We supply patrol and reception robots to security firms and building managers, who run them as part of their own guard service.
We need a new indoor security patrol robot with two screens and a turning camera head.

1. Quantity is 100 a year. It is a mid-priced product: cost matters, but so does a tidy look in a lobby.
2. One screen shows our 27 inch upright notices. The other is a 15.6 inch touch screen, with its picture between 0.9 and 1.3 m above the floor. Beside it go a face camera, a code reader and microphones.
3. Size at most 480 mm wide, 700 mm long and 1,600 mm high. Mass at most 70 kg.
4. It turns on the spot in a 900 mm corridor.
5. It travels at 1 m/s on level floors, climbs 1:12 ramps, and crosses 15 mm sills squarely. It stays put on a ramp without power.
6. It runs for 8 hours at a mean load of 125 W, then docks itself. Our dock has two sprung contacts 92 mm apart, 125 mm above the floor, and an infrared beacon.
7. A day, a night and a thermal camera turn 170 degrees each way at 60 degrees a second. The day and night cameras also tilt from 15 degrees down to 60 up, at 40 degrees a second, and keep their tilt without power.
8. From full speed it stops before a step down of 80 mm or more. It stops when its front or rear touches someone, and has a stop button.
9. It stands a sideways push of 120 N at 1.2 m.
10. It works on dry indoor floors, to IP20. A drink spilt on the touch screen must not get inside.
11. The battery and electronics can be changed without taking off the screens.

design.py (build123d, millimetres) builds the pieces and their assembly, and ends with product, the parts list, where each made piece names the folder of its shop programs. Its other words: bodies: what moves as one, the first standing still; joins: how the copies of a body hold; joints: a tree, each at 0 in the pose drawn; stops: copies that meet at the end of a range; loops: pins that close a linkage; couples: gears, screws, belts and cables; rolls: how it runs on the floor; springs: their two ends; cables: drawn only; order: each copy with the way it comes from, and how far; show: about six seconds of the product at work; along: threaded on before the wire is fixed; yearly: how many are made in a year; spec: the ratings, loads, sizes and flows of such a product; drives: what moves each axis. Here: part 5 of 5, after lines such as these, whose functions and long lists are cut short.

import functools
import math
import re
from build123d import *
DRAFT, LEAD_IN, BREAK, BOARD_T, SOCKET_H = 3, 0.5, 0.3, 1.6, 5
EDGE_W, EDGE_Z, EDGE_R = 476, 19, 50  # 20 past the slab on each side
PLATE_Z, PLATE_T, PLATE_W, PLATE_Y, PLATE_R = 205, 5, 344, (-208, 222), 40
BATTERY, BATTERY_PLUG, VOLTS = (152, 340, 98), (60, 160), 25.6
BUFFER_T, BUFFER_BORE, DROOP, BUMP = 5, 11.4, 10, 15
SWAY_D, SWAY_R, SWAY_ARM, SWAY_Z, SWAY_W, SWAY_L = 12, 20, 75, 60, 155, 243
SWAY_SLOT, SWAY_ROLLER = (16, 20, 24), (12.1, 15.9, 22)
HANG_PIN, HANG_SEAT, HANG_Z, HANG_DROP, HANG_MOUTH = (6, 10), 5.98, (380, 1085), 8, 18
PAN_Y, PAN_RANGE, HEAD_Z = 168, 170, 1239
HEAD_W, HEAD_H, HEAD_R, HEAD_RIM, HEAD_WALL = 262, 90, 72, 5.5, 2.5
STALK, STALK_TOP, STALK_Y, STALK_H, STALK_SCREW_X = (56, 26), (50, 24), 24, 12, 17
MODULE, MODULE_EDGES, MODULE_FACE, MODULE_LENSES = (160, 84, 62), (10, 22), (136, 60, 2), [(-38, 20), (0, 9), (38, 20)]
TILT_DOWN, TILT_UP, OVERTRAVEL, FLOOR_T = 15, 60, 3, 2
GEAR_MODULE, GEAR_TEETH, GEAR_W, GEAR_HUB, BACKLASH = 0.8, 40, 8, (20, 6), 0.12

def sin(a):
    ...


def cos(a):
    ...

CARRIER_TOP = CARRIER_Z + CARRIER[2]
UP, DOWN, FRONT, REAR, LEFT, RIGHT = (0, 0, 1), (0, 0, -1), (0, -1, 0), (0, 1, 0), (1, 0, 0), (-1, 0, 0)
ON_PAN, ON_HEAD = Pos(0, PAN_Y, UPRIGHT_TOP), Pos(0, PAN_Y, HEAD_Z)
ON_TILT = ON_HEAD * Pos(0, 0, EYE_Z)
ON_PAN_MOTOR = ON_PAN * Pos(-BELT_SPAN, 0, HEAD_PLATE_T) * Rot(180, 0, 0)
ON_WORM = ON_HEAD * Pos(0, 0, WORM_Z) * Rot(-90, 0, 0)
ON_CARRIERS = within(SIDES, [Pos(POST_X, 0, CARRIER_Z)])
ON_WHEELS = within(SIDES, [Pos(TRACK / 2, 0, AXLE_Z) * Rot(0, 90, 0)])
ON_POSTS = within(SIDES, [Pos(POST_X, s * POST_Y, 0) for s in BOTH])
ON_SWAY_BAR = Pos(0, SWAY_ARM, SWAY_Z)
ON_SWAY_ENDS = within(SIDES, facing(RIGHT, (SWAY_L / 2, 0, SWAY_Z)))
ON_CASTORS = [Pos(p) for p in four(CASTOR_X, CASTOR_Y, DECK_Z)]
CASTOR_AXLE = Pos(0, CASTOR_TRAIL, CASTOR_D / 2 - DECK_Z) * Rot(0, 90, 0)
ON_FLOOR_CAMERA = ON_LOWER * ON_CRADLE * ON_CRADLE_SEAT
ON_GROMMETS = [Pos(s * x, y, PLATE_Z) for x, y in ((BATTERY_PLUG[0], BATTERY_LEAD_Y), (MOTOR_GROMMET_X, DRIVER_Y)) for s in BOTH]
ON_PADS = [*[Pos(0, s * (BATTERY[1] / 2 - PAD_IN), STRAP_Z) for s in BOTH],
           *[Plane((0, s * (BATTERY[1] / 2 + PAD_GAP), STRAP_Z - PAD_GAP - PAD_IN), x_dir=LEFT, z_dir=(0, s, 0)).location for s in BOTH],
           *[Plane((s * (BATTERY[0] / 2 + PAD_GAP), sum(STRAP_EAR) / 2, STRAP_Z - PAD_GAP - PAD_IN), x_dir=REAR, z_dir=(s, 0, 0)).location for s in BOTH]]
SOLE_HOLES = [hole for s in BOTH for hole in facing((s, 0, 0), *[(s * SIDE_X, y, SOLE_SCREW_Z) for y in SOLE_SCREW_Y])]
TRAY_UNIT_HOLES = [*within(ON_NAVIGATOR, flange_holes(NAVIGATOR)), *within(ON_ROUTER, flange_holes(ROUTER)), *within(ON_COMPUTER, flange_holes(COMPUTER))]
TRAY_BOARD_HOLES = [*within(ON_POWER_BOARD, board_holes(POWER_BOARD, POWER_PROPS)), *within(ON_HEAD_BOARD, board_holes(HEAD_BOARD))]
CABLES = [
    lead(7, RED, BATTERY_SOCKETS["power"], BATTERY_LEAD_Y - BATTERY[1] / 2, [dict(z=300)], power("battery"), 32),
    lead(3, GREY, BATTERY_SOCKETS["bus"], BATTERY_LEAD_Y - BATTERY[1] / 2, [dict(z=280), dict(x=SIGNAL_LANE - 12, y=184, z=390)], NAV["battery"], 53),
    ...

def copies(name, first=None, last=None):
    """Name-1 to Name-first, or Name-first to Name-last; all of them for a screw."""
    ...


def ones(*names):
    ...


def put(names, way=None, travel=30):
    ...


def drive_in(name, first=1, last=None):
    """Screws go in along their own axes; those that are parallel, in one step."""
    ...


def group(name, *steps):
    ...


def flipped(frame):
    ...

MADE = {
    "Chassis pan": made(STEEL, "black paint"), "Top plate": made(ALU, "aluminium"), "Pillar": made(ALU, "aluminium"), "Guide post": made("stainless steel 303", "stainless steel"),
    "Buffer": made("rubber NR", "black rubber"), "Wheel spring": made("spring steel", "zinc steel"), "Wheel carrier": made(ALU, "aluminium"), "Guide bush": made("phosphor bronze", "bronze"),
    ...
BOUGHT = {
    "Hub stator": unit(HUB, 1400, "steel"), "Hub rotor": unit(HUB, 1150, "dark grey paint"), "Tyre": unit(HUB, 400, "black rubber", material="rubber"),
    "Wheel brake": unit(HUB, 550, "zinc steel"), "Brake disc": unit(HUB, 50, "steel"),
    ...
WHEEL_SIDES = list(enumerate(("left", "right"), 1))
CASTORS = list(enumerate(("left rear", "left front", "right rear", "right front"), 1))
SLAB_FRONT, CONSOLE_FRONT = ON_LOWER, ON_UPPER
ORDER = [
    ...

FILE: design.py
    group("neck", put("Head plate-1"), put("Pan stop pin-1", DOWN), put("Head seat-1", UP), *drive_in("Seat screw"),
          put(["Pan outer ring-1", "Pan inner ring-1"], UP, 50), put(ones("Outer spacer", "Inner spacer"), UP, 50), put(["Pan outer ring-2", "Pan inner ring-2"], UP),
          put("Neck collar-1", UP), *drive_in("Collar screw"), put("@pan drive", UP, 40), *drive_in("Pan motor screw"), put("@head", UP, 110),
          put("Pan pulley-1", DOWN, 45), put("Spindle nut-1", DOWN), *drive_in("Pulley set screw"),
          {"put": ["Pan belt-1"], "in_place": "wound"},  # an endless belt, slipped over both flanges with the motor slid inward and then tensioned
          put("Pan vane-1", DOWN), *drive_in("Vane screw"), put("Pan switch-1", FRONT), *drive_in("Pan switch screw"),
          put("Neck bush-1", DOWN, 15), put("Ring bracket-1", DOWN), *drive_in("Bracket screw"), put(ones("Slip ring", "Slip ring rotor"), DOWN), *drive_in("Ring screw"),
          put("@hood", REAR, 90), *drive_in("Head screw")),  # last, once the ring's tails are plugged in; on the robot, panning brings each of its screws out over the back
    put("@neck", UP, 100), *drive_in("Head plate screw"),
    group("cradle", put("Camera cradle-1"), put("Floor camera-1", ON_FLOOR_CAMERA), *drive_in("Floor camera screw")),
    group("back", put("Back plate-1"), put(copies("Clinch nut", 7, 9) + copies("Clinch nut", 12, 14), SLAB_FRONT, 10), put(copies("Clinch nut", 10, 11) + copies("Clinch nut", 15, 16), CONSOLE_FRONT, 10),
          put(copies("Bezel boss", 6), SLAB_FRONT), put(copies("Bezel boss", 7, 10), CONSOLE_FRONT), *drive_in("Bezel screw"),
          *[put(f"@drop {k}", flipped(SLAB_FRONT)) for k in (1, 2, 3)], *drive_in("Holder screw", 1, 6), put("@cradle", SLAB_FRONT), *drive_in("Cradle screw")),
    group("floor", put("Body floor-1"), put(copies("Floor nut", 2), RIGHT, 10), put(copies("Floor nut", 3, 4), LEFT, 10)),
    group("slab", put("Bezel-1"), put("@back", flipped(SLAB_FRONT), 70),
          put(ones("Portrait display", "Portrait panel"), SLAB_FRONT, 60), *drive_in("Portrait screw"), put("Portrait glass-1", SLAB_FRONT),
          put(ones("Touch display", "Touch panel", "Touch glass"), CONSOLE_FRONT, 60), *drive_in("Touch screw"),
          put("Sensor carrier-1", CONSOLE_FRONT, 60), put(ones("Face camera", "Microphone array", "Code reader"), CONSOLE_FRONT, 40), *drive_in("Strip screw"), put("Sensor strip-1", CONSOLE_FRONT),
          {"put": ones("Portrait seal", "Touch seal", "Strip seal", "Small lens seal", "Reader seal") + copies("Lens seal", 2) + copies("Microphone seal", 4), "in_place": "poured"},
          put(ones("Left side panel", "Right side panel"), REAR, 60), *drive_in("Lip screw"), put("Speaker-1", RIGHT), put("Speaker-2", LEFT), *drive_in("Speaker screw"),
          put("@floor", DOWN, 40), *drive_in("Floor screw")),
    {"put": ["@slab"], "path": [[0, 0, HANG_DROP], [0, -400, 0]]}, *drive_in("Side screw"),
    group("shell", put("Rear shell-1"), put(copies("Nut strip", 2) + copies("Antenna", 2) + ones("Stop doubler"), FRONT), put(ones("Stop button", "Key switch", "Charge socket"), REAR, 60), put(copies("Panel nut", 5, 7), FRONT, 50)),
    put("@shell", (0, cos(DRAFT), -sin(DRAFT)), 130), *drive_in("Shell screw"),
    group("door", put("Service door-1"), put(copies("Fan", 2), FRONT), *drive_in("Fan screw"), put(copies("Fan nut", 8), FRONT, 15)),
    put("@door", REAR, 40), *drive_in("Door screw"),
]

product = {
    "name": "Twin-screen patrol and concierge robot",
    "yearly": 100,
    "pieces": {**{name: {"folder": name.lower().replace(" ", "_"), **piece} for name, piece in MADE.items()}, **BOUGHT},
    "bodies": {
        "frame": ["Chassis pan-1"],
        **{f"{side} carrier": [f"Wheel carrier-{k}", f"Axle cap-{k}", f"Hub stator-{k}", f"Wheel brake-{k}", *copies("Guide bush", 2 * k - 1, 2 * k), *copies("Cap screw", 4 * k - 3, 4 * k)] for k, side in WHEEL_SIDES},
        **{f"{side} wheel": [f"Hub rotor-{k}", f"Brake disc-{k}", f"Tyre-{k}"] for k, side in WHEEL_SIDES},
        "sway bar": ["Sway bar-1", *copies("Sway roller", 2)],
        **{f"{corner} fork": [f"Castor fork-{k}"] for k, corner in CASTORS},
        **{f"{corner} roller": [f"Castor wheel-{k}"] for k, corner in CASTORS},
        "head": [*ones("Spindle", "Inner spacer", "Pan pulley", "Spindle nut", "Pan vane", "Pulley set screw", "Head floor", "Tilt housing", "Tilt stop pin", "Motor plate", "Tilt motor", "Tilt switch",
                       "Head face", "Head shell", "Stalk", "Module shell", "Module face", "Thermal camera", "Slip ring rotor", "Worm housing", "Nose outer ring", "Tail outer ring", "Worm shim"),
                 *ones("Neck bush", "Lead guide", "Junction board"), *copies("Junction standoff", 4), *copies("Pan inner ring", 2), *copies("Tilt outer ring", 2),
                 *(c for name in ("Vane", "Spindle", "Tilt motor", "Motor plate", "Tilt switch", "Junction", "Face", "Head", "Stalk", "Thermal") for c in copies(f"{name} screw"))],
        "pan rotor": ones("Pan rotor", "Pan pinion", "Pinion set screw"),
        "pods": [*ones("Tilt shaft", "Worm wheel", "Wheel set screw", "Day camera", "Night camera"), *copies("Tilt inner ring", 2), *copies("Camera pod", 2), *copies("Eye ring", 2), *copies("Wave washer", 2),
                 *copies("Pod pin", 2), *copies("Camera screw")],
        "tilt rotor": ones("Tilt rotor", "Worm", "Worm set screw", "Nose inner ring", "Tail inner ring"),
    },
    "joins": [
        *[[f"Guide bush-{k}", f"Wheel carrier-{(k + 1) // 2}", "press"] for k in range(1, 5)],
        *[[f"Buffer-{k}", f"Guide post-{(k - 1) % 4 + 1}", "press"] for k in range(1, 9)],
        *[[c, "Top plate-1", "press"] for c in copies("Plate standoff", 4)],
        *[[c, "Board tray-1", "press"] for c in copies("Tray standoff", len(TRAY_BOARD_HOLES)) + copies("Clinch nut", 6) + copies("Unit nut", len(TRAY_UNIT_HOLES))],
        *[[c, "Battery tray-1", "press"] for c in copies("Tray stud", 4)],
        *[[f"{pin}-{k}", f"{piece}-{(k + 1) // 2}", "press"] for pin, piece in (("Contact stud", "Charging strip"), ("Hanger pin", "Upright")) for k in range(1, 5)],
        *[[c, "Back plate-1", "press"] for c in copies("Clinch nut", 7, 16)],
        *[[c, "Chassis pan-1", "press"] for c in copies("Clinch nut", 17, 24) + copies("Strap nut", 4) + copies("Sway nut", 4)],
        *[[c, "Body floor-1", "press"] for c in copies("Floor nut", len(SOLE_HOLES))],
        *[[c, "Head floor-1", "press"] for c in copies("Junction standoff", 4)],
        *[[f"Pod pin-{k}", piece, "press"] for k in (1, 2) for piece in ("Tilt shaft-1", f"Camera pod-{k}")],
        *[[f"Upright seal-{k}", f"Upright-{k}", "glue"] for k in (1, 2)],
        *[[c, "Battery strap-1", "glue"] for c in copies("Battery pad", len(ON_PADS))],
        *[[c, "Top plate-1", "snap"] for c in copies("Grommet", len(ON_GROMMETS))],
        *[[c, "Bezel-1", "glue"] for c in copies("Bezel boss", 10) + ones("Portrait seal", "Touch seal", "Strip seal")],
        *[[c, "Sensor strip-1", "glue"] for c in ones("Small lens seal", "Reader seal") + copies("Lens seal", 2) + copies("Microphone seal", 4)],
        *[[c, "Rear shell-1", "glue"] for c in copies("Nut strip", 2) + copies("Antenna", 2) + ones("Stop doubler")],
        *[[c, "Tilt housing-1", "press"] for c in copies("Tilt outer ring", 2) + ones("Tilt stop pin")],
        ["Window trim-1", "Board tray-1", "snap"], ["Pan stop pin-1", "Head plate-1", "press"], ["Nose outer ring-1", "Worm housing-1", "press"],
        ["Neck bush-1", "Spindle-1", "press"], ["Slip ring rotor-1", "Neck bush-1", "press"], ["Lead guide-1", "Tilt housing-1", "glue"],
        # The rest lie on double-sided tape, which a wire cuts for service
        *[[f"Eye ring-{k}", f"Camera pod-{k}", "glue"] for k in (1, 2)],
        ["Portrait glass-1", "Portrait display-1", "glue"], ["Sensor strip-1", "Sensor carrier-1", "glue"], ["Module face-1", "Module shell-1", "glue"],
    ],
    "joints": [
        # The wheels drop into a hollow of the floor, or while a sill lifts the castors and the frame with them; the sway bar keeps them level with each other.
        *[{"name": f"{side} suspension", "type": "slide", "on": "frame", "moves": f"{side} carrier", "at": list(ON_CARRIERS[k - 1].position), "axis": UP, "range": [-DROOP, BUMP]} for k, side in WHEEL_SIDES],
        {"name": "sway bar", "type": "hinge", "on": "frame", "moves": "sway bar", "at": list(ON_SWAY_BAR.position), "axis": RIGHT, "range": [round(math.degrees(math.asin(z / SWAY_ARM)), 2) for z in (-DROOP, BUMP)]},
        *[{"name": f"{side} wheel", "type": "hinge", "on": f"{side} carrier", "moves": f"{side} wheel", "at": list(ON_WHEELS[k - 1].position), "axis": LEFT} for k, side in WHEEL_SIDES],
        *[{"name": f"{corner} swivel", "type": "hinge", "on": "frame", "moves": f"{corner} fork", "at": list(ON_CASTORS[k - 1].position), "axis": UP} for k, corner in CASTORS],
        *[{"name": f"{corner} roller", "type": "hinge", "on": f"{corner} fork", "moves": f"{corner} roller", "at": list((ON_CASTORS[k - 1] * CASTOR_AXLE).position), "axis": LEFT} for k, corner in CASTORS],
        {"name": "pan", "type": "hinge", "on": "frame", "moves": "head", "at": list(ON_HEAD.position), "axis": UP, "range": [-PAN_RANGE, PAN_RANGE]},
        {"name": "pan rotor", "type": "hinge", "on": "frame", "moves": "pan rotor", "at": list(ON_PAN_MOTOR.position), "axis": UP},
        {"name": "tilt", "type": "hinge", "on": "head", "moves": "pods", "at": list(ON_TILT.position), "axis": RIGHT, "range": [-TILT_DOWN, TILT_UP]},
        {"name": "tilt rotor", "type": "hinge", "on": "head", "moves": "tilt rotor", "at": list(ON_WORM.position), "axis": REAR},
    ],
    "stops": [{"joint": f"{side} suspension", "at": at, "between": [f"Guide bush-{2 * k}", f"Buffer-{2 * k + upper}"]} for k, side in WHEEL_SIDES for at, upper in ((-DROOP, 0), (BUMP, 4))],
    "loops": [{"between": [f"{side} carrier", "sway bar"], "type": "slot", "at": list((ON_SWAY_ENDS[k - 1] * Pos(0, 0, SWAY_ROLLER[2] / 2)).position), "axis": LEFT, "along": REAR} for k, side in WHEEL_SIDES],
    "couples": [
        {"follows": "pan rotor", "drive": "pan", "between": ["Pan pinion-1", "Pan pulley-1"], "belt": "Pan belt-1"},
        {"follows": "tilt rotor", "drive": "tilt", "ratio": -GEAR_TEETH, "between": ["Worm-1", "Worm wheel-1"]},
    ],
    "drives": [
        *[{"joint": f"{side} wheel", "by": [f"Hub stator-{k}", f"Hub rotor-{k}"], "rated": 5, "peak": 10, "speed": 695, "brake": True} for k, side in WHEEL_SIDES],
        {"joint": "pan", "by": ["Pan motor-1", "Pan rotor-1"], "rated": 1.0, "peak": 1.3, "speed": 60},
        {"joint": "tilt", "by": ["Tilt motor-1", "Tilt rotor-1"], "rated": 0.8, "peak": 0.9, "speed": 40},
    ],
    "springs": [{"copy": f"Wheel spring-{k}", "from": [f"{WHEEL_SIDES[(k - 1) // 2][1]} carrier", list((at * Pos(0, 0, CARRIER_TOP)).position)], "to": ["frame", list((at * Pos(0, 0, PLATE_Z)).position)]}
                for k, at in enumerate(ON_POSTS, 1)],
    "rolls": {"along": FRONT, "wheels": [*[[f"{side} wheel", f"Tyre-{k}"] for k, side in WHEEL_SIDES], *[[f"{corner} roller", f"Castor wheel-{k}"] for k, corner in CASTORS]]},
    "cables": CABLES,
    "order": ORDER,
    "show": [
        {"move": {"roll": 450}, "seconds": 1.5},
        {"move": {"pan": -80, "tilt": -TILT_DOWN}, "seconds": 1.4},
        {"move": {"pan": 95, "tilt": 20}, "seconds": 2.6},
        {"move": {"pan": 0, "tilt": TILT_UP}, "seconds": 1.6},
        {"move": {"tilt": 0, "roll": 0}, "seconds": 1.5},
    ],
    "spec": {"grams": 55000, "size": [EDGE_W, None, HEAD_Z + HEAD_H + STALK_H + MODULE[1]], "volts": VOLTS, "watts": 125, "run_hours": 8, "ip": 20},
}
